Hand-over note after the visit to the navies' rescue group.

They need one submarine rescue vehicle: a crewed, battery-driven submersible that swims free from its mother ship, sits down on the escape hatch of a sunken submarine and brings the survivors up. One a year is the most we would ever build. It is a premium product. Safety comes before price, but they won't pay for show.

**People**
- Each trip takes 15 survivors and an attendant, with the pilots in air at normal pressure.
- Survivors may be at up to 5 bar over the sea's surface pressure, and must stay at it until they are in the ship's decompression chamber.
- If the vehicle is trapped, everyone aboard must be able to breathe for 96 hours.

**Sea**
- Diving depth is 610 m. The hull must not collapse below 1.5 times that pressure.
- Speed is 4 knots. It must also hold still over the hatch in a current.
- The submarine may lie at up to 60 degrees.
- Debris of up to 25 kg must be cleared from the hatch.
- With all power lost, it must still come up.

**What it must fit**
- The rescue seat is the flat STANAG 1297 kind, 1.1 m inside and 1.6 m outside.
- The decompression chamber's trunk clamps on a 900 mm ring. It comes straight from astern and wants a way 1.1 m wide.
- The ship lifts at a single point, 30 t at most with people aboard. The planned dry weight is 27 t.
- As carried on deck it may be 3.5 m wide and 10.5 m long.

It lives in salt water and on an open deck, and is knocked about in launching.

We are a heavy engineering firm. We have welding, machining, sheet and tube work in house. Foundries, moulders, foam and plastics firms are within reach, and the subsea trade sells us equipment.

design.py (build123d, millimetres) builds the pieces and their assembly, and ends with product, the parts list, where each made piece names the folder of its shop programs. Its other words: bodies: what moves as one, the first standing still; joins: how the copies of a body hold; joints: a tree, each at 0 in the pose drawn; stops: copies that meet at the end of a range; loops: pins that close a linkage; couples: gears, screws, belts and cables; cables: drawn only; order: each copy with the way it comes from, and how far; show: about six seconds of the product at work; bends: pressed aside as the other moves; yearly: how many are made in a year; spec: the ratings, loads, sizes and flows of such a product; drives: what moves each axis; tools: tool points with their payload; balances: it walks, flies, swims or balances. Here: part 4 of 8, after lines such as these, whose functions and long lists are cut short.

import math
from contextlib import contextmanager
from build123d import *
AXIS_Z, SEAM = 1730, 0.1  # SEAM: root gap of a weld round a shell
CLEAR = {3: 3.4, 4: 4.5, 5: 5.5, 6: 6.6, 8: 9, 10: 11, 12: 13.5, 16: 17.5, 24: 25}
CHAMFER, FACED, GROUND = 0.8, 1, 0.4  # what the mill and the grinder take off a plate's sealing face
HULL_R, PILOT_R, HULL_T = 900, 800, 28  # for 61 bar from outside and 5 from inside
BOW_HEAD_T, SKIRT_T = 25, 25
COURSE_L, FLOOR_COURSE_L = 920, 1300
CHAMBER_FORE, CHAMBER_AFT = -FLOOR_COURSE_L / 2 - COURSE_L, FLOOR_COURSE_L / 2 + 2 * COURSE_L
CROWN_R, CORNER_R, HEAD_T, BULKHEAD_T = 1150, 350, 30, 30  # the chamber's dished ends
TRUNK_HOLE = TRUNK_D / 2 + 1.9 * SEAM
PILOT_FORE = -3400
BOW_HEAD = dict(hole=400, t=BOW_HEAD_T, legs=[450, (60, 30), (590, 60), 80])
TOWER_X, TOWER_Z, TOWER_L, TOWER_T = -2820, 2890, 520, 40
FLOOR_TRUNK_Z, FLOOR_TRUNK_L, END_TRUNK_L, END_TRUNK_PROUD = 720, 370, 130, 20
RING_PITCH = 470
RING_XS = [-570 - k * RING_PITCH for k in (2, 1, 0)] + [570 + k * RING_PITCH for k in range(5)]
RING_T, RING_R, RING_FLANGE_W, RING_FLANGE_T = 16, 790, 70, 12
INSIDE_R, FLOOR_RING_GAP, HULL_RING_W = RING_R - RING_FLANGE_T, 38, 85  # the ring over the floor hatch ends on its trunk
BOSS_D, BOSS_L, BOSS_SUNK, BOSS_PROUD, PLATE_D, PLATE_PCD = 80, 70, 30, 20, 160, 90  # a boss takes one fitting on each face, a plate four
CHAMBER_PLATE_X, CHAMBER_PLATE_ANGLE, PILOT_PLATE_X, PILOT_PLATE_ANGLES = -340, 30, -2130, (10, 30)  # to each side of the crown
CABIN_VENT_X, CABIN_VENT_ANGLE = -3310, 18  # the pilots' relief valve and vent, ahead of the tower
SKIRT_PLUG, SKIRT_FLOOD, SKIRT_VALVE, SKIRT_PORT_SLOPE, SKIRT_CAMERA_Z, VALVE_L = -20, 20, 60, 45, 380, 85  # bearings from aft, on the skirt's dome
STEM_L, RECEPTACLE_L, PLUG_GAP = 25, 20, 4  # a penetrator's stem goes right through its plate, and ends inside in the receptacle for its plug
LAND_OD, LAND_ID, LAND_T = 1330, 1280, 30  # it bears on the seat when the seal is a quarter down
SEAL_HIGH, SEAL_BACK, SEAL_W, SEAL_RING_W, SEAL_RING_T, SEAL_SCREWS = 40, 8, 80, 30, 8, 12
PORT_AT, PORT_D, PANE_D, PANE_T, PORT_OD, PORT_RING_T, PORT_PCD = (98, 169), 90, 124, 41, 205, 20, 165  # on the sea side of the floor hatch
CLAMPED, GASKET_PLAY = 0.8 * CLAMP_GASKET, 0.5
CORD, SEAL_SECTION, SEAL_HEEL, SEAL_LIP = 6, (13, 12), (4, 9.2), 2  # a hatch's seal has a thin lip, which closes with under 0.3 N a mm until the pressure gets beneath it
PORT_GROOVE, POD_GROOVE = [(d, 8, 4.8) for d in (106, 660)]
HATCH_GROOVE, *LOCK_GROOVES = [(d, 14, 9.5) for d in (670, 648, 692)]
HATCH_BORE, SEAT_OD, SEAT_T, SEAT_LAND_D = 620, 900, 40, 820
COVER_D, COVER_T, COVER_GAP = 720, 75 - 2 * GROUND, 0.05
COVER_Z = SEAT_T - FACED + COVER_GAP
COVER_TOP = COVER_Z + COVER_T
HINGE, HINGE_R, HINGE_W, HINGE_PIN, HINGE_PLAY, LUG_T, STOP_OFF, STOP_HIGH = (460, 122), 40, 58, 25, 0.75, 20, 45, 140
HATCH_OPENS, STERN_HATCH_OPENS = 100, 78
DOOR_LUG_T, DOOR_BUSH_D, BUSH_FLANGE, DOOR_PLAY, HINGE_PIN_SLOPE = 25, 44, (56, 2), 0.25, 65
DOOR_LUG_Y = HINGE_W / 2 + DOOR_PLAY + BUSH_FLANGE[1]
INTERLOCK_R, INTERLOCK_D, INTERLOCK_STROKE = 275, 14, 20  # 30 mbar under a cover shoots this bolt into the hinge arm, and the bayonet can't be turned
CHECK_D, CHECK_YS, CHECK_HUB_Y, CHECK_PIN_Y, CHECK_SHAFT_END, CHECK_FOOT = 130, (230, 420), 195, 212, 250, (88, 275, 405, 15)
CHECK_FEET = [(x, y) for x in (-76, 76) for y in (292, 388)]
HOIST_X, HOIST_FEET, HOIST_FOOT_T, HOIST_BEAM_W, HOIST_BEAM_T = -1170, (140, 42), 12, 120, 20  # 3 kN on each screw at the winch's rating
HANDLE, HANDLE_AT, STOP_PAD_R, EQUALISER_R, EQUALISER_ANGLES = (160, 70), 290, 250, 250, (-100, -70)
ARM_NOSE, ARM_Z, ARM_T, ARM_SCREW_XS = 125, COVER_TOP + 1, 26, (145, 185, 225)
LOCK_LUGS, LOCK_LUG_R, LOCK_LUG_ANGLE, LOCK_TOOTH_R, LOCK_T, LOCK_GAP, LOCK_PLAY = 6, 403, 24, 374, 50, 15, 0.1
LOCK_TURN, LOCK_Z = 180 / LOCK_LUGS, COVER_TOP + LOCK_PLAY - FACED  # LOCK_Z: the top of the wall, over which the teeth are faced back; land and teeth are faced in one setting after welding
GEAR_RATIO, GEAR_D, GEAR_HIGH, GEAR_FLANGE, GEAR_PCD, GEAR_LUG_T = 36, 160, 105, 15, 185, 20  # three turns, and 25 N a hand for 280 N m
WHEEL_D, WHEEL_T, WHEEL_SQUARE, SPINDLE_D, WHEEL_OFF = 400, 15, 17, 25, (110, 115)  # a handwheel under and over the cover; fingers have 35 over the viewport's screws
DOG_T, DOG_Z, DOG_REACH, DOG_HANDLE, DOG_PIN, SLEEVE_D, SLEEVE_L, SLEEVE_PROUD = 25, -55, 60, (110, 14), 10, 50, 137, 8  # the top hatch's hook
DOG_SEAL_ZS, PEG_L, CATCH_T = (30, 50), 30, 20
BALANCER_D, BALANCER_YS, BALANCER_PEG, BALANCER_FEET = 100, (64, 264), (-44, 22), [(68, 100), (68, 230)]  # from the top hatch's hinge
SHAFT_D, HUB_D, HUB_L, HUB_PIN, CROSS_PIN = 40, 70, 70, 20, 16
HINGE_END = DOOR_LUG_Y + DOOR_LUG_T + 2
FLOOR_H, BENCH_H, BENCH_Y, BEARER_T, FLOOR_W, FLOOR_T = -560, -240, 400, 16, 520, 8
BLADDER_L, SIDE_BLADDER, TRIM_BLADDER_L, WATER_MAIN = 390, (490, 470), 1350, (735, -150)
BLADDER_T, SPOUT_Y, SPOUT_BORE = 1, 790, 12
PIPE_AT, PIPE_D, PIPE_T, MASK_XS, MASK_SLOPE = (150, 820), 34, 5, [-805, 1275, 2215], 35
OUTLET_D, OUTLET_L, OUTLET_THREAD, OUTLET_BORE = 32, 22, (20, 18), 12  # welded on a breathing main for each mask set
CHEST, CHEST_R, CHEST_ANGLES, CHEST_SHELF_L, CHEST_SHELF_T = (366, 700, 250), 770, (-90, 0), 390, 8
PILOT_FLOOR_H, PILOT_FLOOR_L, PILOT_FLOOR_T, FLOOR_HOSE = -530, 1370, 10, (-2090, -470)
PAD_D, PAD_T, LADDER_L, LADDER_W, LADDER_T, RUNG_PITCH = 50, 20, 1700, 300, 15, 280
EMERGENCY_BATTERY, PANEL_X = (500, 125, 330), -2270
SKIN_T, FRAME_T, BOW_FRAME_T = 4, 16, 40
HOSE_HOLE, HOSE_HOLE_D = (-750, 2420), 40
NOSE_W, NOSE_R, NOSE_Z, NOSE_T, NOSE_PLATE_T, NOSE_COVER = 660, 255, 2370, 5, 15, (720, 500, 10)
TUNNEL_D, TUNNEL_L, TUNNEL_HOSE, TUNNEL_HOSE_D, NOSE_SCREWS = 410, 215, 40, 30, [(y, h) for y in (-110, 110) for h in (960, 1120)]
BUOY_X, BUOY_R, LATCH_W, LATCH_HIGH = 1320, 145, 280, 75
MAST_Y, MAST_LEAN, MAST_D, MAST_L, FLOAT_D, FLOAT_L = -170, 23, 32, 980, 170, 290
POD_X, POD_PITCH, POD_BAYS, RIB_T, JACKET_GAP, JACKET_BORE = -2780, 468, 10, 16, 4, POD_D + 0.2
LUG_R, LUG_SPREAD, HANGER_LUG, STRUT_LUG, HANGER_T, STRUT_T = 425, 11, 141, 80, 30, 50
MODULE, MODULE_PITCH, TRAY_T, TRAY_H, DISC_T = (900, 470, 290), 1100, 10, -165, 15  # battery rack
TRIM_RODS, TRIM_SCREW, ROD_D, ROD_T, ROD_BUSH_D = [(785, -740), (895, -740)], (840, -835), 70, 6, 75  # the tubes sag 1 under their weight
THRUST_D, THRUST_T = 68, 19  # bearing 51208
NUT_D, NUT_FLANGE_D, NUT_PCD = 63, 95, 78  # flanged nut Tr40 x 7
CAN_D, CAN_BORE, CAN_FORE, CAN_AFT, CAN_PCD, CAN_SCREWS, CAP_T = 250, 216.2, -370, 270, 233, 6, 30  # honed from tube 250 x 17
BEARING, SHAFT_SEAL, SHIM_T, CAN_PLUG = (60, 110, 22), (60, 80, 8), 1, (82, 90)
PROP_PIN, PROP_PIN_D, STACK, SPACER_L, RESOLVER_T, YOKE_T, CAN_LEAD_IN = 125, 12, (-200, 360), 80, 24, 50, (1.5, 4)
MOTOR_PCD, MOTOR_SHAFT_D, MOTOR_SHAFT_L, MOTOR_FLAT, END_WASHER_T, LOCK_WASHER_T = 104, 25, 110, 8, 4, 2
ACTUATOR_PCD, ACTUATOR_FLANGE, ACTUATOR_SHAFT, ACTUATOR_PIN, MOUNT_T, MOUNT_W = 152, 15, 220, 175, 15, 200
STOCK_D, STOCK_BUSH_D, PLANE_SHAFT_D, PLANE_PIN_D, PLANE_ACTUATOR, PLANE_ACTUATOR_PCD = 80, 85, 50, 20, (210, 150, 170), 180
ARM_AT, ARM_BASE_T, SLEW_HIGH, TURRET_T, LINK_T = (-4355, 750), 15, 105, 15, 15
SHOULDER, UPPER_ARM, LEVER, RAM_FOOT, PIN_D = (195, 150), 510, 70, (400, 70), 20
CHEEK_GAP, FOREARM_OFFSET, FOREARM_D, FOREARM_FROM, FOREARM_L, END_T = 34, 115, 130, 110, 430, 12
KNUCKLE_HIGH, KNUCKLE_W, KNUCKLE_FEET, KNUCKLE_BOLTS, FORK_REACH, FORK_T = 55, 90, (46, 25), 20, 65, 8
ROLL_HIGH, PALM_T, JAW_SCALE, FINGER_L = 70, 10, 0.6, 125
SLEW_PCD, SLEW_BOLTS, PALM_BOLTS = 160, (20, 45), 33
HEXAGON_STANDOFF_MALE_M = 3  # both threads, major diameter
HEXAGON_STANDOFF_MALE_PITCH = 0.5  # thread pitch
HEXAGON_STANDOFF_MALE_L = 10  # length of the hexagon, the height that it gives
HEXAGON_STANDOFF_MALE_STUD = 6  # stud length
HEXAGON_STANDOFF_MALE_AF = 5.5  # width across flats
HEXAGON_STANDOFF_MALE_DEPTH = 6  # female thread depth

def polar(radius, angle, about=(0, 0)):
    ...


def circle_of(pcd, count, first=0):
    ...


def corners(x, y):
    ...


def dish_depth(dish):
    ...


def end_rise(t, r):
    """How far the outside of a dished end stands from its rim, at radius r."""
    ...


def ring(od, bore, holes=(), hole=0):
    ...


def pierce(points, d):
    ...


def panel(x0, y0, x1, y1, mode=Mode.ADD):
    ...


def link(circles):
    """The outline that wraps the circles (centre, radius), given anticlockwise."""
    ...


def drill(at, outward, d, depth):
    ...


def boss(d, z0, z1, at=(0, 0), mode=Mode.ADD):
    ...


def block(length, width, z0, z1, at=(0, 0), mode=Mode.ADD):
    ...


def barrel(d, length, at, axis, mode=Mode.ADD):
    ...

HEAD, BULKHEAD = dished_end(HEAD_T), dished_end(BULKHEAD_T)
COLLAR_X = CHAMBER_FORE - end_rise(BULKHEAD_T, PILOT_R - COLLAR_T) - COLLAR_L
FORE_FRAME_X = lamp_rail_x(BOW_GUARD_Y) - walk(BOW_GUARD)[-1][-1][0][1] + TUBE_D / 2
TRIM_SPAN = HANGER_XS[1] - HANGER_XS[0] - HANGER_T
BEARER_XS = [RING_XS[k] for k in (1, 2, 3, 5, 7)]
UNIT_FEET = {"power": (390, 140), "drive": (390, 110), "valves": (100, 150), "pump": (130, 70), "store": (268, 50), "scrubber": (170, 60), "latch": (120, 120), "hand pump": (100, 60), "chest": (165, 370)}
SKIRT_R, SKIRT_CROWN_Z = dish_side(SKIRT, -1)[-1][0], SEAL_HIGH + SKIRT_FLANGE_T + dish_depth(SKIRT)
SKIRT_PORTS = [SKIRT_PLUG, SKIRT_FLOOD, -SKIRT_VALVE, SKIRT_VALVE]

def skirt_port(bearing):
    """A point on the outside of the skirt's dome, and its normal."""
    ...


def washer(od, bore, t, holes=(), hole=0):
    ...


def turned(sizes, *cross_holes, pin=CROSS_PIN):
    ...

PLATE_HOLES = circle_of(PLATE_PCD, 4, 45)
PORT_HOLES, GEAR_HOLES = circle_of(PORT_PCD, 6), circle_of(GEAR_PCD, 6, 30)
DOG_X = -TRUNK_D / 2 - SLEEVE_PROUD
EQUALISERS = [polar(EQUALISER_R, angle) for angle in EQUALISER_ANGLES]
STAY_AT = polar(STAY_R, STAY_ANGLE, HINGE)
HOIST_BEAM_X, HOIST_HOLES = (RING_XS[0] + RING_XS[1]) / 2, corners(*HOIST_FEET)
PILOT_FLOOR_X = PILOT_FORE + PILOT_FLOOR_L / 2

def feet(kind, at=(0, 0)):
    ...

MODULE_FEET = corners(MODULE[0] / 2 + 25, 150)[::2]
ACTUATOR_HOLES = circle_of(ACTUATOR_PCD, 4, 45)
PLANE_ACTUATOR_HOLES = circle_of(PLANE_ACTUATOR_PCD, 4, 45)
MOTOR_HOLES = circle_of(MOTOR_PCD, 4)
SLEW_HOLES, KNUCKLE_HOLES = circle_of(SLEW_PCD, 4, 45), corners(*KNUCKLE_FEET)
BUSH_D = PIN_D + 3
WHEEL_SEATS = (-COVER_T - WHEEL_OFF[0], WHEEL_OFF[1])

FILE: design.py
def make_gearbox_spindle():
    with BuildPart() as spindle:
        boss(SPINDLE_D, *WHEEL_SEATS)
        boss(60, 75, 95)  # the sun wheel, which also holds it endwise
        for way, z in zip((-1, 1), WHEEL_SEATS):
            block(WHEEL_SQUARE, WHEEL_SQUARE, z, z + way * (WHEEL_T - 0.5))
            drill((0, 0, z + way * WHEEL_T), (0, 0, way), 8, 22)
    return spindle.part


def make_lock_washer():
    return washer(13.5, 8.7, LOCK_WASHER_T)


def make_bearing_shim():
    return washer(BEARING[1] - 0.2, 90, SHIM_T)


def make_grommet(hole=HOSE_HOLE_D, t=SKIN_T):
    """The sheet's outer face lies at z = 0."""
    with BuildPart() as grommet:
        boss(hole + 8, 0, 2.2)
        with Locations((0, 0, -t - 2)):
            Cone(hole / 2 - 1, hole / 2 + 1.5, 4)  # the lip that snaps through
        boss(hole, -t, 0)
        Hole(0.4 * hole)
    return grommet.part


def make_tunnel_grommet():
    return make_grommet(TUNNEL_HOSE_D, NOSE_T)


def make_viewport():
    return washer(PANE_D, 0, PANE_T)


def lip_seal(sizes, opens):
    """As it is sold. Its lip opens outward (1) or inward (-1), toward the pressure; the anti-extrusion ring on its heel is left off"""
    (width, high), (heel, heel_high) = SEAL_SECTION, SEAL_HEEL
    section = [(0, 0), (width, 0), (width, SEAL_LIP), (heel, SEAL_LIP), (heel, heel_high - SEAL_LIP), (width, high - SEAL_LIP), (width, high), (heel, heel_high), (0, heel_high)]
    with BuildPart() as seal:
        with BuildSketch(Plane.XZ):
            Polygon(*[(sizes[0] / 2 + opens * (u - width / 2), z) for u, z in section[::opens]], align=None)
        revolve(axis=Axis.Z)
    return seal.part


def make_hatch_seal():
    return lip_seal(HATCH_GROOVE, 1)


def make_inner_lock_seal():
    return lip_seal(LOCK_GROOVES[0], -1)


def make_outer_lock_seal():
    return lip_seal(LOCK_GROOVES[1], 1)


def make_ballast_bladder(length=BLADDER_L, inner=5):
    """Full, as it lies under floor and bench."""
    with BuildPart() as bladder:
        for skin, mode in ((0, Mode.ADD), (BLADDER_T, Mode.SUBTRACT)):
            with BuildSketch(Plane.XY.offset(skin)):
                Circle(HULL_R - HULL_T - skin)
                panel(-HULL_R, BENCH_H - 5 - skin, HULL_R, HULL_R, Mode.SUBTRACT)
                panel(-HULL_R, FLOOR_H - 5 - skin, BENCH_Y + 15 + skin, 0, Mode.SUBTRACT)
                panel(-HULL_R, -HULL_R, inner + skin, 0, Mode.SUBTRACT)
            extrude(amount=length - 2 * skin, mode=mode)
        drill((SPOUT_Y, BENCH_H - 5, length / 2), (0, 1, 0), SPOUT_BORE, 2 * BLADDER_T)
    return bladder.part


def make_side_bladder():
    return make_ballast_bladder(*SIDE_BLADDER)


def make_trim_bladder():
    """Full, as it lies under the pilots' floor."""
    top = PILOT_FLOOR_H - PILOT_FLOOR_T - 3
    with BuildPart() as bladder:
        for skin, mode in ((0, Mode.ADD), (BLADDER_T, Mode.SUBTRACT)):
            with BuildSketch(Plane.XY.offset(skin)):
                Circle(PILOT_R - HULL_T - skin)
                panel(-PILOT_R, top - skin, PILOT_R, PILOT_R, Mode.SUBTRACT)
            extrude(amount=TRIM_BLADDER_L - 2 * skin, mode=mode)
        drill((FLOOR_HOSE[1], top, FLOOR_HOSE[0] - PILOT_FLOOR_X + TRIM_BLADDER_L / 2), (0, 1, 0), SPOUT_BORE, 2 * BLADDER_T)
    return bladder.part


def make_compensator():
    with BuildPart() as compensator:
        boss(24, -25, 0)
        boss(44, 0, 16)
        boss(100, 16, 130)
    return compensator.part


def make_o_ring(bore, cord):
    with BuildPart() as seal:
        Torus(bore / 2 + cord / 2, cord / 2)
    return seal.part


def make_plain_bush():
    return washer(SHAFT_D + 4.09, SHAFT_D + 0.15, 20)


def make_rod_bush():
    return washer(ROD_BUSH_D + 0.09, ROD_D + 0.25, 20)


def make_stock_bush():
    return washer(STOCK_BUSH_D + 0.09, STOCK_D + 0.25, 20)


def make_thrust_housing_ring():
    return washer(THRUST_D, SHAFT_D + 2, THRUST_T / 2 - 0.05)


def make_thrust_shaft_ring():
    return washer(THRUST_D, SHAFT_D, THRUST_T / 2)


def make_arm_bush():
    return washer(BUSH_D + 0.06, PIN_D + 0.1, LINK_T)


def make_bearing_inner():
    return turned(dict(outer=[(84.9, 0, BEARING[2])], inner=[(BEARING[0], 0, BEARING[2])]))


def make_bearing_outer():
    return turned(dict(outer=[(BEARING[1], 0, BEARING[2])], inner=[(85, 0, BEARING[2])]))


def make_shaft_seal():
    return turned(dict(outer=[(SHAFT_SEAL[1] + 0.2, 0, SHAFT_SEAL[2])], inner=[(SHAFT_SEAL[0], 0, SHAFT_SEAL[2])]))


def make_stator():
    with BuildPart() as stator:
        extrude(ring(CAN_BORE - 0.1, 143), STACK[1])
        extrude(Plane.XY.offset(-35) * ring(200, 150), STACK[1] + 70)  # end windings
    return stator.part


def make_rotor():
    return washer(140, 70.06, STACK[1])


def make_resolver_stator():
    return washer(CAN_BORE - 0.1, 122, RESOLVER_T, circle_of(2 * CAN_PLUG[0], 4), 26)


def make_resolver_rotor():
    return washer(120, 70.06, RESOLVER_T)


def make_actuator_case(flange=180, d=120, length=150, shaft=SHAFT_D, holes=ACTUATOR_HOLES, screw=10):
    with BuildPart() as case:
        extrude(ring(flange, 0, holes, CLEAR[screw]), ACTUATOR_FLANGE)
        boss(d, ACTUATOR_FLANGE, length)
        for x in (-30, 30):  # ports
            boss(24, length, length + 12, (x, 0))
        boss(shaft + 0.1, 0, 120, mode=Mode.SUBTRACT)
    return case.part


def make_actuator_shaft(d=SHAFT_D, pin=CROSS_PIN):
    return turned(dict(outer=[(d - 0.05, -ACTUATOR_SHAFT, 119.9)]), -ACTUATOR_PIN, pin=pin)


def make_plane_actuator_case():
    return make_actuator_case(*PLANE_ACTUATOR, PLANE_SHAFT_D, PLANE_ACTUATOR_HOLES, 12)


def make_plane_actuator_shaft():
    return make_actuator_shaft(PLANE_SHAFT_D, PLANE_PIN_D)


def make_hydraulic_motor():
    with BuildPart() as motor:
        with BuildSketch(Plane.XZ):
            Polygon((0, 0), (64, 0), (64, 22), (44, 90), (44, 170), (62, 195), (62, 265), (48, 285), (0, 285), align=None)
        revolve(axis=Axis.Z)
        barrel(30, 140, (0, 0, 235), (0, 1, 0))  # ports
        boss(MOTOR_SHAFT_D + 0.1, 0, 150, mode=Mode.SUBTRACT)
        with Locations(*MOTOR_HOLES):
            Hole(4, 20)
    return motor.part


def make_hydraulic_motor_shaft():
    with BuildPart() as shaft:
        boss(MOTOR_SHAFT_D, -MOTOR_SHAFT_L, 149.9)
        block(10, 30, -MOTOR_SHAFT_L, -35, (MOTOR_FLAT + 5, 0), Mode.SUBTRACT)
        drill((0, 0, -MOTOR_SHAFT_L), (0, 0, -1), 8, 22)
    return shaft.part


def make_lead_screw():
    """Tr40 x 7, with a socket for the motor's shaft and a clamping collar against each thrust bearing."""
    with BuildPart() as screw:
        boss(SHAFT_D - 0.05, 0, TRIM_SPAN + 2 * HANGER_T - 2)
        for z in (HANGER_T + THRUST_T - 1, TRIM_SPAN + HANGER_T - THRUST_T - 21):
            boss(NUT_D - 1, z, z + 20)
        with BuildSketch():
            Circle(MOTOR_SHAFT_D / 2 + 0.03)
        extrude(amount=36, mode=Mode.SUBTRACT)
        with BuildSketch():
            Circle(MOTOR_SHAFT_D / 2 + 0.03)
            panel(MOTOR_FLAT + 0.03, -15, 15, 15, Mode.SUBTRACT)
        extrude(amount=MOTOR_SHAFT_L - 1, mode=Mode.SUBTRACT)
    return screw.part


def make_lead_nut():
    with BuildPart() as nut:
        extrude(ring(NUT_FLANGE_D, SHAFT_D, circle_of(NUT_PCD, 2), CLEAR[6]), 12)
        extrude(ring(NUT_D, SHAFT_D), -50)
    return nut.part


def make_ram_barrel():
    """Along X from its eye."""
    with BuildPart() as ram:
        barrel(44, CHEEK_GAP + 2 * LINK_T, (0, 0, 0), (0, 0, 1))
        barrel(50, 255, (142.5, 0, 0), (1, 0, 0))
        barrel(PIN_D + 0.1, 80, (0, 0, 0), (0, 0, 1), Mode.SUBTRACT)
        barrel(25.1, 240, (150, 0, 0), (1, 0, 0), Mode.SUBTRACT)
    return ram.part


def make_ram_rod():
    with BuildPart() as rod:
        barrel(40, CHEEK_GAP - 1, (0, 0, 0), (0, 0, 1))
        barrel(25, 295, (-157.5, 0, 0), (1, 0, 0))
        barrel(PIN_D + 0.1, 80, (0, 0, 0), (0, 0, 1), Mode.SUBTRACT)
    return rod.part


def make_slew_case():
    with BuildPart() as case:
        extrude(ring(180, 0, SLEW_HOLES, CLEAR[8]), 12)
        boss(140, 12, SLEW_HIGH - 15.1)
        boss(60.1, 20, SLEW_HIGH, mode=Mode.SUBTRACT)
    return case.part


def make_slew_output():
    with BuildPart() as output:
        extrude(Plane.XY.offset(SLEW_HIGH - 15) * ring(124, 0, corners(*SLEW_BOLTS), 8), 15)
        boss(60, 20.1, SLEW_HIGH - 15)
    return output.part


def make_knuckle_case(k=1, screw=6):
    with BuildPart() as case:
        with BuildSketch():
            Rectangle(110 * k, 78 * k)
            pierce([(x * k, y * k) for x, y in KNUCKLE_HOLES], CLEAR[screw])
        extrude(amount=10 * k)
        block(56 * k, 70 * k, 10 * k, KNUCKLE_HIGH * k)
        barrel(78 * k, 70 * k, (0, 0, KNUCKLE_HIGH * k), (0, 1, 0))
        barrel(30 * k + 0.1, 80 * k, (0, 0, KNUCKLE_HIGH * k), (0, 1, 0), Mode.SUBTRACT)
    return case.part


def make_knuckle_output(k=1, screw=6):
    with BuildPart() as output:
        barrel(30 * k, KNUCKLE_W * k, (0, 0, 0), (0, 1, 0))
        for s in (-1, 1):
            barrel(62 * k, 9.9 * k, (0, s * (KNUCKLE_W - 9.9) / 2 * k, 0), (0, 1, 0))
        for x, z in circle_of(2 * KNUCKLE_BOLTS * k, 4):
            barrel(screw, 100, (x, 0, z), (0, 1, 0), Mode.SUBTRACT)
    return output.part


def make_jaw_case():
    return make_knuckle_case(JAW_SCALE, 4)


def make_jaw_output():
    return make_knuckle_output(JAW_SCALE, 4)


def make_roll_case():
    with BuildPart() as case:
        with BuildSketch():
            Rectangle(110, 78)
            pierce(KNUCKLE_HOLES, CLEAR[6])
        extrude(amount=10)
        boss(78, 10, ROLL_HIGH - 12.1)
        boss(40.1, 12, ROLL_HIGH, mode=Mode.SUBTRACT)
    return case.part


def make_roll_output():
    with BuildPart() as output:
        extrude(Plane.XY.offset(ROLL_HIGH - 12) * ring(80, 0, [(0, -PALM_BOLTS), (0, PALM_BOLTS)], 5), 12)
        boss(40, 12.1, ROLL_HIGH - 12)
    return output.part


def foot_plate(kind, d=10):
    x, y = UNIT_FEET[kind]
    with BuildSketch() as plate:
        RectangleRounded(2 * x + 36, 2 * y + 36, 10)
        pierce(feet(kind), CLEAR[d])
    return plate.sketch


def bottle(d, length, at):
    """Lying along X."""
    r, half = d / 2, length / 2
    with BuildSketch(Plane.XY.offset(at[1])) as section:
        with Locations((0, at[0])):
            Polygon((-half, 0), (half + 50, 0), (half + 50, 18), (half, 18), (half - r / 5, 0.65 * r), (half - r / 2, 0.9 * r), (half - r, r), (r / 4 - half, r), (-half, 0.75 * r), align=None)
    return Solid.revolve(section.sketch.face(), 360, Axis((0, *at), (1, 0, 0)))


def make_power_pack():
    with BuildPart() as pack:
        extrude(foot_plate("power"), 10)
        block(400, 160, 10, 80, (-100, 0))
        barrel(240, 430, (-150, 0, 145), (1, 0, 0))
        barrel(150, 130, (130, 0, 145), (1, 0, 0))
        block(170, 210, 10, 250, (280, 0))
    return pack.part


def make_drive_pod():
    with BuildPart() as pod:
        extrude(foot_plate("drive"), 10)
        block(500, 120, 10, 60)
        barrel(190, 700, (0, 0, 115), (1, 0, 0))
    return pod.part


def make_valve_pack():
    with BuildPart() as pack:
        extrude(foot_plate("valves"), 10)
        block(220, 250, 10, 90)
        block(190, 230, 90, 190)
    return pack.part


def make_sea_pump():
    with BuildPart() as pump:
        extrude(foot_plate("pump"), 10)
        block(200, 80, 10, 60)
        barrel(110, 260, (30, 0, 100), (1, 0, 0))
        barrel(170, 80, (-60, 0, 100), (1, 0, 0))
        boss(50, 100, 215, (-60, 0))
    return pump.part


def make_emergency_battery():
    length, width, high = EMERGENCY_BATTERY
    with BuildPart() as battery:
        extrude(foot_plate("store", 8), 10)
        block(length, width, 10, high)
        for y in (-30, 30):
            boss(18, high, high + 16, (length / 2 - 30, y))
    return battery.part


def make_hand_pump():
    """With its lever upright, beside the five ball valves."""
    with BuildPart() as pump:
        extrude(foot_plate("hand pump", 8), 10)
        block(170, 130, 10, 170)
        boss(22, 170, 520, (-55, -35))
        boss(80, 170, 330, (35, -20))  # accumulator
        for k in range(5):
            block(12, 40, 170, 190, (32 * (k - 2), 42))
    return pump.part


def wall_unit(length, width, t, knobs, d):
    """A case on a stud, with a row of knobs on its face."""
    with BuildPart() as case:
        boss(12, -16, 0)
        boss(48, 0, 8)
        block(length, width, 8, t)
        for k in range(knobs):
            boss(d, t, t + 18, ((k + 0.5) * length / knobs - length / 2, 0))
    return case.part


def make_gas_panel():
    return wall_unit(260, 240, 90, 4, 45)


def make_fuse_panel():
    return wall_unit(260, 240, 90, 8, 16)


def make_ballast_manifold():
    return wall_unit(260, 110, 80, 7, 28)


def make_mask_set():
    with BuildPart() as masks:
        boss(OUTLET_THREAD[0], 2 - OUTLET_THREAD[1], 0)
        boss(OUTLET_D, 0, 20)
        barrel(110, 300, (0, 0, 65), (1, 0, 0))
    return masks.part


def make_scrubber():
    with BuildPart() as scrubber:
        extrude(foot_plate("scrubber", 8), 10)
        block(290, 150, 10, 110)
        for x in (-75, 75):
            boss(140, 110, 400, (x, 0))
    return scrubber.part


def make_battery_module():
    with BuildPart() as module:
        with BuildSketch():
            Rectangle(MODULE[0] + 90, 360)
            pierce(MODULE_FEET, CLEAR[10])
        extrude(amount=10)
        block(*MODULE[:2], 0, MODULE[2])
        block(50, 200, 120, 260, (MODULE[0] / 2 + 25, -60))  # management box with contactor and plug
    return module.part


def make_buoy_latch():
    with BuildPart() as latch:
        extrude(foot_plate("latch", 8), 10)
        block(LATCH_W, LATCH_W - 70, 10, LATCH_HIGH)
        drill((0, 0, LATCH_HIGH), (0, 0, 1), 16, 40)
    return latch.part


def make_marker_buoy():
    with BuildPart() as buoy:
        boss(16, -30, 0)
        boss(70, 0, 40)
        with Locations((0, 0, BUOY_R + 12)):
            Sphere(BUOY_R)
    return buoy.part


def make_tether_float():
    with BuildPart() as body:
        with BuildSketch(Plane.XZ):
            r, bore = FLOAT_D / 2, MAST_D / 2 + 0.1
            Polygon((bore, 0), (r - 25, 0), (r - 7, 10), (r, 30), (r, FLOAT_L - 30), (r - 7, FLOAT_L - 10), (r - 25, FLOAT_L), (bore, FLOAT_L), align=None)
        revolve(axis=Axis.Z)
    return body.part


def make_lamp():
    """It shines along X."""
    with BuildPart() as lamp:
        boss(12, -22, 0)
        boss(30, 0, 30)
        with BuildSketch(Plane.XY.offset(100)):
            Polygon((-110, 0), (70, 0), (70, 72), (80, 76), (80, 88), (40, 88), (0, 80), (-50, 55), (-110, 45), align=None)
        revolve(axis=Axis((0, 0, 100), (1, 0, 0)))
        barrel(20, 215, (20, 0, 100), (0, 1, 0))
    return lamp.part


def make_lamp_glass():
    with BuildPart() as glass:
        with BuildSketch(Plane.XZ):
            Polygon((0, 0), (71, 0), (71, 12), (60, 27), (42, 39), (20, 46), (0, 48), align=None)
        revolve(axis=Axis.Z)
    return glass.part


def make_sonar():
    with BuildPart() as sonar:
        boss(12, -14, 0)
        boss(110, 0, 60)
        boss(135, 60, 165)
    return sonar.part


def make_camera():
    """On its pan and tilt head; it looks along X."""
    with BuildPart() as camera:
        boss(12, -12, 0)
        boss(84, 0, 110)
        barrel(84, 150, (0, 0, 150), (0, 1, 0))
        barrel(76, 210, (25, 0, 222), (1, 0, 0))
        barrel(56, 12, (130, 0, 222), (1, 0, 0), Mode.SUBTRACT)
    return camera.part


def make_fixed_camera():
    """It looks along X."""
    with BuildPart() as camera:
        boss(12, -16, 0)
        boss(34, 0, 40)
        barrel(60, 150, (20, 0, 62), (1, 0, 0))
        barrel(44, 10, (95, 0, 62), (1, 0, 0), Mode.SUBTRACT)
    return camera.part


def make_work_lamp():
    """It shines along X, and leans away from its foot."""
    way = (polar(1, 30)[0], 0, polar(1, 30)[1])
    with BuildPart() as lamp:
        boss(12, -16, 0)
        boss(34, 0, 50)
        barrel(80, 110, (0, 0, 75), way)
        barrel(64, 10, Vector(0, 0, 75) + Vector(way) * 55, way, Mode.SUBTRACT)
    return lamp.part


def make_anode():
    with BuildPart() as anode:
        boss(12, -16, 0)
        Cone(100, 85, 50, align=(Align.CENTER, Align.CENTER, Align.MIN))
    return anode.part


def make_extinguisher():
    with BuildPart() as extinguisher:
        boss(12, -16, 0)
        boss(44, 0, 30)
        add(bottle(130, 380, (0, 88)))
    return extinguisher.part


def make_chamber_scrubber():
    with BuildPart() as scrubber:
        boss(12, -16, 0)
        boss(48, 0, 30)
        barrel(170, 400, (0, 0, 108), (1, 0, 0))
        barrel(120, 70, (235, 0, 108), (1, 0, 0))
    return scrubber.part


def make_fitting(d, length, bore=0, stem=STEM_L):
    """A body over a hexagon and an M24 stem."""
    with BuildPart() as body:
        boss(24, -stem, 0)
        with BuildSketch():
            RegularPolygon(24, 6)
        extrude(amount=14)
        boss(d, 14, length)
        if bore:
            Hole(bore / 2)
    return body.part


def make_stop_valve():
    """Its hose tail points along Z; a key turns the spindle on X, which is set where it is free before the lock nut is drawn."""
    with BuildPart() as valve:
        boss(24, -STEM_L, 0)
        with BuildSketch():
            RegularPolygon(24, 6)
        extrude(amount=14)
        boss(40, 14, 60)
        boss(20, 60, VALVE_L)
        block(12, 10, 32, 42, (24, 0))
        Hole(12 / 2)
    return valve.part


def make_balancer_case():
    """About the hinge, along Y."""
    (y0, y1), foot = BALANCER_YS, SEAT_T - HINGE[1]
    with BuildPart() as case:
        barrel(BALANCER_D, y1 - y0, (0, (y0 + y1) / 2, 0), (0, 1, 0))
        block(60, y1 - y0, foot, 0, (0, (y0 + y1) / 2))
        block(85, y1 - y0, foot, foot + 10, (85 / 2, (y0 + y1) / 2))
        for x, y in BALANCER_FEET:
            drill((x, y, foot), (0, 0, -1), CLEAR[8], 10)
        drill((0, y0, 0), (0, -1, 0), 30.1, 31)
    return case.part


def make_balancer_crank():
    with BuildPart() as crank:
        with BuildSketch(Plane.XZ.offset(1 - BALANCER_YS[0])):
            link([((0, 0), 30), (BALANCER_PEG, 13)])
        extrude(amount=12)
        barrel(30, 32, (0, BALANCER_YS[0] + 14, 0), (0, 1, 0))
        barrel(15.95, 60, (BALANCER_PEG[0], BALANCER_YS[0] - 40, BALANCER_PEG[1]), (0, 1, 0))
    return crank.part


def make_hatch_hoist():
    with BuildPart() as hoist:
        with BuildSketch():
            RectangleRounded(2 * HOIST_FEET[0] + 36, HOIST_BEAM_W, 10)
            pierce(HOIST_HOLES, CLEAR[12])
        extrude(amount=HOIST_FOOT_T)
        block(160, 100, HOIST_FOOT_T, 150)
        barrel(240, 110, (0, 0, 150), (0, 1, 0))
        barrel(150, 150, (0, 0, 150), (0, 1, 0))
    return hoist.part


def make_release_bolt():
    with BuildPart() as bolt:
        boss(24, -45, 0)
        with BuildSketch():
            RegularPolygon(24, 6)
        extrude(amount=20)
        boss(40, 20, 70)
    return bolt.part


def make_dog_screw():
    with BuildPart() as screw:
        boss(30, PEG_L, PEG_L + 14)
        boss(PIN_D, 0, PEG_L)
        boss(16, -CATCH_T, 0)
        with BuildSketch(Plane.XY.offset(PEG_L + 14)):
            RegularPolygon(5, 6, major_radius=False)
        extrude(amount=-8, mode=Mode.SUBTRACT)
    return screw.part


def make_monitor():
    with BuildPart() as monitor:
        block(200, 270, 0, 40)
        block(170, 240, 38, 40, mode=Mode.SUBTRACT)
        with Locations((0, -50), (0, 50)):
            Hole(2.5, 12)
    return monitor.part


def panel_control(stem, high, knob, knob_high):
    with BuildPart() as control:
        boss(22, -40, 0)
        boss(40, 0, 10)
        boss(stem, 10, high)
        boss(knob, high, high + knob_high)
    return control.part


def make_joystick():
    return panel_control(12, 50, 32, 90)


def make_stop_button():
    return panel_control(26, 26, 40, 16)


def make_panel_nut():
    return washer(32, 22, 6)


def make_hexagon_standoff_male_standoff():
    up, down = (Align.CENTER, Align.CENTER, Align.MIN), (Align.CENTER, Align.CENTER, Align.MAX)
    with BuildPart() as standoff:
        Cylinder(0.59 * HEXAGON_STANDOFF_MALE_AF, HEXAGON_STANDOFF_MALE_L, align=up)
        chamfer(standoff.edges().filter_by(GeomType.CIRCLE), 0.08 * HEXAGON_STANDOFF_MALE_AF)  # turned ends, which cut the hexagon's corners
        with BuildSketch():
            RegularPolygon(HEXAGON_STANDOFF_MALE_AF / 2, 6, major_radius=False, rotation=30)
        extrude(amount=HEXAGON_STANDOFF_MALE_L, mode=Mode.INTERSECT)
        with Locations((0, 0, HEXAGON_STANDOFF_MALE_L)):
            Cylinder(HEXAGON_STANDOFF_MALE_M / 2, HEXAGON_STANDOFF_MALE_DEPTH, align=down, mode=Mode.SUBTRACT)  # female thread, at its major diameter
        Cylinder(HEXAGON_STANDOFF_MALE_M / 2 - 0.65 * HEXAGON_STANDOFF_MALE_PITCH, 1.5 * HEXAGON_STANDOFF_MALE_PITCH, align=down)  # undercut
        with Locations((0, 0, -1.5 * HEXAGON_STANDOFF_MALE_PITCH)):
            Cylinder(HEXAGON_STANDOFF_MALE_M / 2, HEXAGON_STANDOFF_MALE_STUD - 1.5 * HEXAGON_STANDOFF_MALE_PITCH, align=down)  # stud
        chamfer(standoff.edges().group_by(Axis.Z)[0], 0.6 * HEXAGON_STANDOFF_MALE_PITCH)
    return standoff.part


# ---------------------------------------------------------------- where each copy goes, in the order of assembly
UP, DOWN, AFT, FORE = (0, 0, 1), (0, 0, -1), (1, 0, 0), (-1, 0, 0)
SIDES = {-1: "port", 1: "starboard"}
FLIP = Rot(180, 0, 0)
places, bodies, joins, order = {}, {"hull": []}, [], []
joints, stops, loops, couples, drives, bends = [], [], [], [], [], []
benches = [order]


def at(origin, z=UP, x=None):
    return Plane(origin, x_dir=x, z_dir=z).location


def spot(place, x=0, y=0, z=0):
    return [round(v, 3) for v in (place * Pos(x, y, z)).position]


def toward(place, x=0, y=0, z=0):
    return tuple(round(v, 6) for v in (place * Pos(x, y, z)).position - place.position)


def across(x, t=0, s=1):
    """A plate athwartships from x to x + t, about the hull's axis, its X toward side s."""
    return at((x if s > 0 else x + t, 0, AXIS_Z), (s, 0, 0), (0, s, 0))


def along(y, t, s=1, x=0, z=0):
    """An upright plate fore and aft on side s, from y to y + t."""
    return at((x, y + t if s > 0 else -y, z), (0, -1, 0), AFT)


def copy(name, place, body="hull", **held):
    places.setdefault(name, []).append(place)
    new = f"{name}-{len(places[name])}"
    bodies.setdefault(body, []).append(new)
    for how, others in held.items():
        joins.extend([new, other, how] for other in ([others] if isinstance(others, str) else others))
    return new


def put(copies, way, **more):
    """way: the direction that they come from, or a list of moves from their place outward."""
    how = {} if way is None else {"path": way} if isinstance(way, list) else {"from": way, "travel": more.pop("travel", 7000)}
    benches[-1].append({"put": copies, **how, **more})


def fit(name, place, way, body="hull", **held):
    new = copy(name, place, body, **held)
    put([new], way)
    return new


def unit(way, *parts):
    """The fixed and the moving part of a bought unit."""
    pair = [copy(*part) for part in parts]
    put(pair, way)
    return pair


def screws(d, length, place, points, z, body="hull", then=()):
    """Their heads lie at z of place, and point along its Z; then: the further way out."""
    put([copy(f"Screw M{d}x{length}", place * Pos(*point, z), body) for point in points], [toward(place, z=length + 5), *then])


def o_ring(name, sizes, face, way, body="hull"):
    """It lies round the inner wall of a groove in face, where the sea presses it; drawn unsqueezed."""
    fit(name, face * Pos(0, 0, -sizes[2] / 2), way, body)


def cross_pin(place, z, length, body, pressed, then=(), d=CROSS_PIN):
    way = toward(place, y=length + 10)
    name = copy(f"Pin {d}x{length}", place * at((0, -length / 2, z), (0, 1, 0)), body, press=pressed)
    put([name], [way, *then])


@contextmanager
def aside(name, way, **more):
    """What is built on the bench first."""
    benches.append([])
    yield
    steps = benches.pop()
    order.append({"group": name, "steps": steps})
    put(["@" + name], way, **more)


def hinge(name, on, place, axis, limits=None, **more):
    joints.append({"name": name, "type": "hinge", "on": on, "moves": name, "at": spot(place), "axis": axis, **({"range": limits} if limits else {}), **more})


def drive(joint, by, rated, peak, speed, brake=True):
    drives.append({"joint": joint, "by": by, "rated": rated, "peak": peak, "speed": speed, "brake": brake})


def mount_unit(name, kind, place, way=UP, d=10, then=()):
    new = fit(name, place, way)
    screws(d, 20, place, feet(kind), 10, then=then)
    return new


def on_edge(y):
    """A hinge plate of a hatch, from y toward -Y."""
    return at((0, y, 0), (0, -1, 0), (1, 0, 0))


def edgewise(point, heading, z):
    """A folded or rolled sheet that stands on edge, from z downward, and starts at point."""
    return at((*point, z), (*polar(1, heading + 90), 0), (*polar(1, heading), 0))


def on_line(sheet, line, z):
    point, heading = line[0][0]
    return edgewise(polar(-sheet["t"] / 2, heading + 90, point), heading, z)


def hatch_seat(place, trunk, way, name="Hatch seat"):
    seat = lock = fit(name, place, way, weld=trunk)
    lug, inner, t = ("Hinge lug", HINGE_W / 2 + HINGE_PLAY, LUG_T) if name == "Tower seat" else ("Door lug", DOOR_LUG_Y, DOOR_LUG_T)
    if name != "Tower seat":
        wall = fit("Lock wall", place * edgewise(polar(SEAT_OD / 2, LOCK_GAP), LOCK_GAP + 90, LOCK_Z), way, weld=seat)
        lock = fit("Lock ring", place * Pos(0, 0, LOCK_Z + LOCK_T) * FLIP, way, weld=wall)
    stop = fit("Hinge stop", place * at((HINGE[0] + STOP_OFF, 0, SEAT_T + STOP_HIGH / 2), (1, 0, 0), (0, 0, 1)), way, weld=seat)
    lugs = [fit(lug, place * on_edge(y), way, weld=[seat, stop]) for y in (inner + t, -inner)]
    return place, seat, lock, lugs, stop, way


def hang_hatch(name, place, stop, arm, first, catch, opens=HATCH_OPENS):
    hinge(name, "hull", place * Pos(HINGE[0], 0, HINGE[1]), toward(place, y=1), [0, opens], after=first, holds_by=catch)
    stops.append({"joint": name, "at": opens, "between": [arm, stop]})


def via_stern(point):
    """The way out of the chamber from a point in it: to the axis, and along that through the stern hatchway."""
    return [(0, -point[1], AXIS_Z - point[2]), OUT_AFT]


def via_floor(point):
    """Or down through the floor hatchway and the skirt."""
    return [move for move in ((0, -point[1], AXIS_Z - point[2]), (-point[0], 0, 0), OUT_BELOW) if any(move)]


@contextmanager
def hatchway(name, away):
    """What is put meanwhile passes this hatch."""
    first, door = len(order), [part for body, parts in bodies.items() if body.startswith(name) for part in parts]
    yield
    for step in order[first:]:
        if "put" in step:
            step["aside"] = dict.fromkeys(door, away)

def hinge_shaft(name, place, arm, then):
    """The floor hatch's runs on into its check spring."""
    pivot, sprung = place * Pos(HINGE[0], 0, HINGE[1]), name == "floor hatch"
    axis = pivot * at((0, 0, 0), (0, 1, 0), (1, 0, 0)) * Rot(0, 0, -90 - HINGE_PIN_SLOPE)
    fit("Floor hinge shaft" if sprung else "Hinge shaft", axis, [toward(place, y=2 * HINGE_END + 5), *then(HINGE[0], 2 * HINGE_END)], name)
    cross_pin(axis, 0, 70, name, arm, then(HINGE[0]))
    if sprung:
        _, hub = unit([toward(place, y=60), *then(HINGE[0], CHECK_YS[1] - 60)], ("Check spring case", pivot), ("Check spring hub", axis, name))
        screws(12, 50, pivot, CHECK_FEET, SEAT_T - HINGE[1] + CHECK_FOOT[3], then=then(HINGE[0], CHECK_FOOT[1]))
        cross_pin(axis, CHECK_PIN_Y, 70, name, hub, then(HINGE[0], CHECK_PIN_Y))


def bare_cover(name, seated, cover_name="Hatch cover"):
    """With what is welded to it, and nothing else."""
    place, way, lock = seated[0], seated[-1], name + " lock"
    top, out = place * Pos(0, 0, COVER_TOP), toward(place, z=1)
    beside = math.degrees(math.asin((HINGE_W + PAD_D) / 2 / STOP_PAD_R))
    with aside(lock, way, turn={"at": spot(place), "axis": out, "angle": LOCK_TURN}):
        cover = fit(cover_name, place * Pos(0, 0, COVER_Z), None, lock)
        pads = [fit("Weld pad", top * Pos(*polar(STOP_PAD_R, angle)), out, lock, weld=cover) for angle in (beside, -beside - LOCK_TURN)]
        fit("Hatch handle", top * Pos(-HANDLE_AT, 0) * Rot(0, 0, 90) * on_edge(RIB_T / 2), out, lock, weld=cover)
    return cover, pads


def lock_seals(seated, cover):
    """The rubber rings pass the hatchway folded, and are opened out into their grooves."""
    place, seat = seated[:2]
    for piece, sizes in zip(("Inner lock seal", "Outer lock seal"), LOCK_GROOVES):
        seal = copy(piece, place * Pos(0, 0, SEAT_T - FACED - sizes[2]), glue=seat)
        put([seal], None, in_place="opened")
        bends.append([seal, cover])  # its lip


def hatch(name, seated, covered, via, arm_name="Hinge arm", opens=HATCH_OPENS):
    """Either handwheel turns the cover until its lugs stand in the lock ring's gaps, and then it swings open. via: the hatchway that its inner parts come by."""
    (place, _, lock_ring, lugs, stop, _), (cover, pads) = seated, covered
    lock, wheel, out, back = name + " lock", name + " wheel", toward(place, z=1), toward(place, z=-1)
    top, under = place * Pos(0, 0, COVER_TOP), place * Pos(0, 0, COVER_Z)
    then = lambda x=0, y=0: [toward(place, z=OFF_COVER), *via(spot(top, x, y, OFF_COVER + GEAR_HIGH / 2))]
    fit("Stop valve", top * Pos(*EQUALISERS[0]) * Rot(0, 0, 180), then(*EQUALISERS[0]), lock)
    fit("Stop valve", under * Pos(*EQUALISERS[1]) * Rot(0, 0, 60) * FLIP, back, lock)
    interlock = under * Pos(INTERLOCK_R, 0) * FLIP
    bolt = unit(back, ("Interlock case", interlock, lock), ("Interlock bolt", interlock, name + " interlock"))
    if name == "floor hatch":
        port = under * Pos(*PORT_AT) * FLIP
        o_ring("Viewport seal", PORT_GROOVE, port, back, lock)
        for piece, z in (("Viewport housing", 0), ("Viewport", 0), ("Viewport gasket", PANE_T), ("Viewport ring", PANE_T + CLAMPED)):
            fit(piece, port * Pos(0, 0, z), back, lock)
        screws(10, 80, port, PORT_HOLES, PANE_T + CLAMPED + PORT_RING_T, lock)
    for k, lug in zip((1, -1), lugs):
        fit("Hinge bush", place * at((HINGE[0], k * DOOR_LUG_Y, HINGE[1]), (0, k, 0)), [toward(place, y=-k * (DOOR_LUG_T + 1)), *then(HINGE[0])], press=lug)
    arm = fit(arm_name, place * on_edge(HINGE_W / 2), then(COVER_D / 2), name)
    hinge_shaft(name, place, arm, then)
    hang_hatch(name, place, stop, arm, {lock: LOCK_TURN}, [cover, lock_ring], opens)
    stay = place * at((STAY_AT[0], -DOOR_LUG_Y - DOOR_LUG_T, STAY_AT[1]), (0, -1, 0))
    fit("Stay plunger", stay, [toward(stay, z=30), *then(STAY_AT[0])])
    case, output, spindle = unit(then(), ("Gearbox case", top, name), ("Gearbox output", top, lock), ("Gearbox spindle", top, wheel))
    screws(10, 35, top, GEAR_HOLES, GEAR_FLANGE, lock, then())
    screws(16, 45, place, [(x, 0) for x in ARM_SCREW_XS], ARM_Z + ARM_T + GEAR_LUG_T, name, then(ARM_SCREW_XS[1]))
    for end, side, after in ((top * Pos(0, 0, WHEEL_SEATS[0]) * FLIP, back, ()), (top * Pos(0, 0, WHEEL_SEATS[1]), then(), then())):
        fit("Handwheel", end, side, wheel)
        fit("End washer", end * Pos(0, 0, WHEEL_T), side, wheel)
        screws(8, 20, end, [(0, 0)], WHEEL_T + END_WASHER_T, wheel, after)
    hinge(lock, name, place, out, [0, LOCK_TURN], holds_by=[case, output])
    joints.append({"name": name + " interlock", "type": "slide", "on": lock, "moves": name + " interlock", "at": spot(interlock), "axis": out, "range": [0, INTERLOCK_STROKE], "holds_by": "load"})
    stops.extend({"joint": name + " interlock", "at": end, "between": bolt} for end in (0, INTERLOCK_STROKE))
    hinge(wheel, name, place, out)
    couples.append({"follows": wheel, "drive": lock, "ratio": GEAR_RATIO, "between": [spindle, output], "unit": True})
    stops.extend({"joint": lock, "at": turn, "between": [pad, arm]} for turn, pad in zip((0, LOCK_TURN), pads))


# The pressure hull, welded from the middle outward
floor_course = fit("Floor course", at((-FLOOR_COURSE_L / 2, 0, AXIS_Z), AFT, DOWN), None)
floor_trunk = fit("Floor trunk", Pos(0, 0, FLOOR_TRUNK_Z), DOWN, weld=floor_course)
fore_course = fit("Hull course", at((CHAMBER_FORE, 0, AXIS_Z), AFT, DOWN), FORE, weld=floor_course)
mid_course = fit("Hull course", at((FLOOR_COURSE_L / 2, 0, AXIS_Z), AFT, DOWN), AFT, weld=floor_course)
aft_course = fit("Hull course", at((FLOOR_COURSE_L / 2 + COURSE_L, 0, AXIS_Z), AFT, DOWN), AFT, weld=mid_course)


def course_at(x):
    return fore_course if x < -FLOOR_COURSE_L / 2 else floor_course if x < FLOOR_COURSE_L / 2 else mid_course if x < FLOOR_COURSE_L / 2 + COURSE_L else aft_course


OUT_AFT, OUT_FORE, OUT_BELOW, OFF_COVER = (6500, 0, 0), (-3000, 0, 0), (0, 0, -3000), 300
FROM_INSIDE = [(0, 0, 550), OUT_AFT]
webs, bearers = {0: fit("Floor web", across(-RING_T / 2), AFT, weld=[floor_course, floor_trunk])}, []
ring_flanges = {0: fit("Floor flange", across(0) * edgewise(polar(RING_R, FLOOR_RING_GAP - 90), FLOOR_RING_GAP, RING_FLANGE_W / 2), AFT, weld=webs[0])}
floor_seat = hatch_seat(at((0, 0, FLOOR_TRUNK_Z + FLOOR_TRUNK_L), UP, FORE), floor_trunk, FROM_INSIDE, "Floor seat")  # it opens ahead, and leaves the aisle to the stern free
for x in sorted(RING_XS, key=abs):
    way = AFT if x > 0 else FORE
    webs[x] = fit("Ring web", across(x - RING_T / 2), way, weld=course_at(x))
    ring_flanges[x] = fit("Ring flange", across(x - RING_FLANGE_W / 2), way, weld=webs[x])
    if x in BEARER_XS:
        bearers.append(fit("Floor bearer", across(x - BEARER_T / 2), way, weld=ring_flanges[x]))


def weld_pad(x, angle, radius, on, way=None):
    """On a shell about the hull's axis, outside it or (negative radius) inside; gives its face, with X aft."""
    ny, nz = polar(math.copysign(1, radius), angle)
    y, h = polar(radius if radius > 0 else math.sqrt(radius**2 - PAD_D**2 / 4), angle)
    place = at((x, y, AXIS_Z + h), (0, ny, nz), AFT)
    fit("Weld pad", place, way or (0, ny, nz), weld=on)
    return place * Pos(0, 0, PAD_T)


# Each way through the hull has a fitting on both faces: (outside, inside)
PIPE = ("Hull union", "Stop valve")
SIGNAL, POWER, OIL = [(kind + " penetrator", kind + " plug") for kind in ("Signal", "Power", "Oil")]
USES = {"air": PIPE, "oxygen": PIPE, "water": PIPE, "blow": PIPE, "relief": ("Relief valve", "Stop valve"), "supply": POWER, "releases": OIL,
        "vent": PIPE, "cabin relief": ("Cabin relief valve", "Stop valve")}


def penetrator_plate(x, s, angle, radius, on, uses):
    """uses: fore and aft hole nearer the crown, then the two further out. Gives the outer and inner face at each; the inner one's X points away from the plate's middle."""
    normal = (0, *polar(1, 90 - s * angle))
    face = at(Vector(x, 0, AXIS_Z) + Vector(normal) * (radius + BOSS_PROUD), normal, AFT)
    fit("Penetrator plate", face * Pos(0, 0, -BOSS_L), normal, weld=on)
    holes = sorted(PLATE_HOLES, key=lambda hole: (round(s * hole[1]), hole[0]))
    return {(use, s): (face * Pos(*hole), face * at((*hole, -BOSS_L), DOWN, (*hole, 0))) for use, hole in zip(uses, holes)}


chamber_ways, pilot_ways = {}, {}
for s, last in zip(SIDES, ("relief", "chamber")):
    chamber_ways |= penetrator_plate(CHAMBER_PLATE_X, s, CHAMBER_PLATE_ANGLE, HULL_R, floor_course, ("air", last, "oxygen", "water"))
inside_pad = lambda x, angle: weld_pad(x, angle, -INSIDE_R, ring_flanges[x], [(0, *polar(-300, angle)), OUT_AFT])
ladder_pads = [inside_pad(RING_XS[k], 90) for k in (3, 6)]
fore_light, aft_light = [inside_pad(RING_XS[k], 90) for k in (2, 7)]
hoist_beam = at((HOIST_BEAM_X, 0, AXIS_Z + math.sqrt(INSIDE_R**2 - HOIST_BEAM_W**2 / 4)), DOWN, AFT)
fit("Hoist beam", hoist_beam, FORE, weld=[ring_flanges[x] for x in RING_XS[:2]])
chamber_camera, hoist = [hoist_beam * Pos(x - HOIST_BEAM_X, 0, HOIST_BEAM_T) for x in (RING_XS[0], HOIST_X)]
chests = [at((HOIST_BEAM_X, *polar(CHEST_R, angle, (0, AXIS_Z))), (0, *polar(-1, angle)), AFT) for angle in CHEST_ANGLES]
for place in chests:
    fit("Chest shelf", place * Pos(0, 0, -CHEST_SHELF_T), [toward(place, z=CHEST_R), OUT_FORE], weld=fore_course)
chamber_scrubber, chamber_panel, aft_light = inside_pad(RING_XS[3], 125), inside_pad(0, 48), aft_light * Rot(0, 0, 180)
manifolds = {s: inside_pad(0, 90 - s * 68) for s in SIDES}
chamber_fittings = [("Work lamp", fore_light), ("Work lamp", aft_light), ("Chamber scrubber", chamber_scrubber), ("Gas panel", chamber_panel),
                    ("Extinguisher", inside_pad(RING_XS[1], 50)), ("Extinguisher", inside_pad(RING_XS[6], 130)), *[("Ballast manifold", place) for place in manifolds.values()]]
flask_valves = {-1: [], 1: []}
BLADDER_RINGS = sorted([0, *RING_XS[1:]])
BLADDERS = [((a + b) / 2, BLADDER_L if b - a == RING_PITCH else SIDE_BLADDER[0]) for a, b in zip(BLADDER_RINGS, BLADDER_RINGS[1:])]
for s in SIDES:
    main = across(BEARER_XS[0] - 30) * Pos(s * PIPE_AT[0], PIPE_AT[1]) * Rot(0, 0, s * MASK_SLOPE - 90)
    pipe = fit("Breathing main", main, AFT, weld=[webs[x] for x in BEARER_XS[::2]])
    for x in MASK_XS:
        outlet = main * at((PIPE_D / 2, 0, x - BEARER_XS[0] + 30), (1, 0, 0), (0, 0, 1))
        fit("Mask outlet", outlet, [toward(outlet, z=300), OUT_AFT], weld=pipe)
        chamber_fittings.append(("Mask set", outlet * Pos(0, 0, OUTLET_L)))
bulkhead = fit("Bulkhead", across(CHAMBER_FORE - dish_depth(BULKHEAD)), FORE, weld=fore_course)
trunk_x = CHAMBER_FORE - end_rise(BULKHEAD_T, TRUNK_HOLE) - END_TRUNK_PROUD
bulkhead_trunk = fit("End trunk", across(trunk_x), FORE, weld=bulkhead)
bulkhead_seat = hatch_seat(at((trunk_x + END_TRUNK_L, 0, AXIS_Z), AFT, (0, -1, 0)), bulkhead_trunk, [(250, 0, 0), (0, 0, 120), OUT_AFT])
collar = fit("Pilot collar", at((COLLAR_X, 0, AXIS_Z), AFT, DOWN), FORE, weld=bulkhead)
pilot_course = fit("Pilot course", at((PILOT_FORE, 0, AXIS_Z), AFT, UP), FORE, weld=collar)
fore_frame = fit("Fore frame", across(FORE_FRAME_X), FORE, weld=pilot_course)
tower = fit("Tower", Pos(TOWER_X, 0, TOWER_Z - TOWER_L), UP, weld=pilot_course)
top_place = at((TOWER_X, 0, TOWER_Z), UP, FORE)
dog_axis = top_place * at((DOG_X, 0, DOG_Z), (1, 0, 0), (0, 1, 0))
dog_sleeve = fit("Dog sleeve", dog_axis, [toward(dog_axis, z=200), (0, 0, 2000)], weld=tower)
top_seat = hatch_seat(top_place, tower, UP, "Tower seat")
PILOT_USES = {-1: [("pack 1", "pack 2", "pack 3", "supply"), ("lamps", "releases", "belly", "water")], 1: [("video", "chamber", "tether", "supply"), ("lamps", "blow", "air", "oxygen")]}
for s in SIDES:
    for angle, uses in zip(PILOT_PLATE_ANGLES, PILOT_USES[s]):
        pilot_ways |= penetrator_plate(PILOT_PLATE_X, s, angle, PILOT_R, pilot_course, uses)
for s, use in zip(SIDES, ("cabin relief", "vent")):  # the one lets off 20 mbar over the outside, the other equalises before the top hatch is undogged
    normal = (0, *polar(1, 90 - s * CABIN_VENT_ANGLE))
    face = at(Vector(CABIN_VENT_X, 0, AXIS_Z) + Vector(normal) * (PILOT_R + BOSS_PROUD), normal, AFT)
    fit("Penetrator boss", face * Pos(0, 0, -BOSS_L), normal, weld=pilot_course)
    pilot_ways[use, s] = face, face * Pos(0, 0, -BOSS_L) * FLIP
cabin_pad = lambda x, angle: weld_pad(x, angle, HULL_T - PILOT_R, pilot_course, [(0, *polar(-300, angle)), OUT_FORE])
cabin_panel, fuse_panel, trim_manifold = [cabin_pad(PANEL_X, angle) for angle in (25, 155, 180)]
cabin_light = cabin_pad(PANEL_X - 60, 90) * Rot(0, 0, 180)
cabin_store = cabin_pad(TOWER_X, 15)
PILOT_FLOOR_Z = AXIS_Z + PILOT_FLOOR_H
fit("Pilot floor", Pos(PILOT_FLOOR_X, 0, PILOT_FLOOR_Z - PILOT_FLOOR_T), FORE, weld=pilot_course)
bow_head = fit("Bow head", across(PILOT_FORE - dish_depth(BOW_HEAD)), FORE, weld=pilot_course)
window = across(PILOT_FORE - dish_depth(BOW_HEAD) - BOW_HEAD["t"], 0, -1)
fit("Window seat", window, FORE, weld=bow_head)
skirt_place = at((0, 0, SKIRT_CROWN_Z), DOWN, AFT)
skirt_ways = {bearing: skirt_place * at(*skirt_port(bearing), (*polar(1, 90 - bearing), 0)) * Pos(0, 0, BOSS_PROUD) for bearing in SKIRT_PORTS}
skirt_pads = [at((k * math.sqrt((SKIRT_R - SKIRT_T) ** 2 - PAD_D**2 / 4), 0, SKIRT_CAMERA_Z), (-k, 0, 0), DOWN) for k in (1, -1)]
with aside("skirt", DOWN):
    skirt = fit("Skirt", skirt_place, None, weld=floor_trunk)
    for place in skirt_ways.values():
        fit("Penetrator boss", place * Pos(0, 0, -BOSS_L), toward(place, z=1), weld=skirt)
    for place in skirt_pads:
        fit("Weld pad", place, [toward(place, z=50), (0, 0, -1000)], weld=skirt)
    skirt_flange = fit("Skirt flange", Pos(0, 0, SEAL_HIGH), DOWN, weld=skirt)
    fit("Skirt land", Pos(0, 0, SEAL_HIGH - LAND_T), DOWN, weld=skirt_flange)

# The hull and its stern end are each stress relieved at 580 C, and their seats are machined. The covers, too wide for a hatchway, go in as bare steel;
# then the closing seam is welded, and relieved under heating mats. Every seam is X-rayed or tested by ultrasound, and the shells are gauged round within 2.4
bulkhead_cover, floor_cover = bare_cover("bulkhead hatch", bulkhead_seat), bare_cover("floor hatch", floor_seat, "Floor cover")
STERN_FLANGE_X = CHAMBER_AFT + end_rise(HEAD_T, TRUNK_HOLE) + END_TRUNK_PROUD
with aside("stern end", AFT):  # its hatch opens inward, so that the flange is free for the transfer chamber
    aft_head = fit("Chamber head", across(CHAMBER_AFT + dish_depth(HEAD), 0, -1), None, weld=aft_course)
    stern_trunk = fit("End trunk", across(STERN_FLANGE_X - END_TRUNK_L), AFT, weld=aft_head)
    fit("Mating flange", across(STERN_FLANGE_X), AFT, weld=stern_trunk)
    stern_seat = hatch_seat(at((STERN_FLANGE_X - END_TRUNK_L, 0, AXIS_Z), FORE, (0, 1, 0)), stern_trunk, FORE)
    stern_cover = bare_cover("stern hatch", stern_seat)
for (bearing, place), (outer, inner) in zip(skirt_ways.items(), (SIGNAL, ("Flood valve", "Stop valve"), PIPE, PIPE)):
    fit(outer, place, [toward(place, z=BOSS_L + RECEPTACLE_L + 5 if outer in SIGNAL else 30), (*toward(place, z=1500)[:2], -500)])
    fit(inner, place * Pos(0, 0, -BOSS_L) * FLIP, [toward(place, z=-30), (0, 0, -1000)])
skirt_camera, skirt_light = [place * Pos(0, 0, PAD_T) for place in skirt_pads]
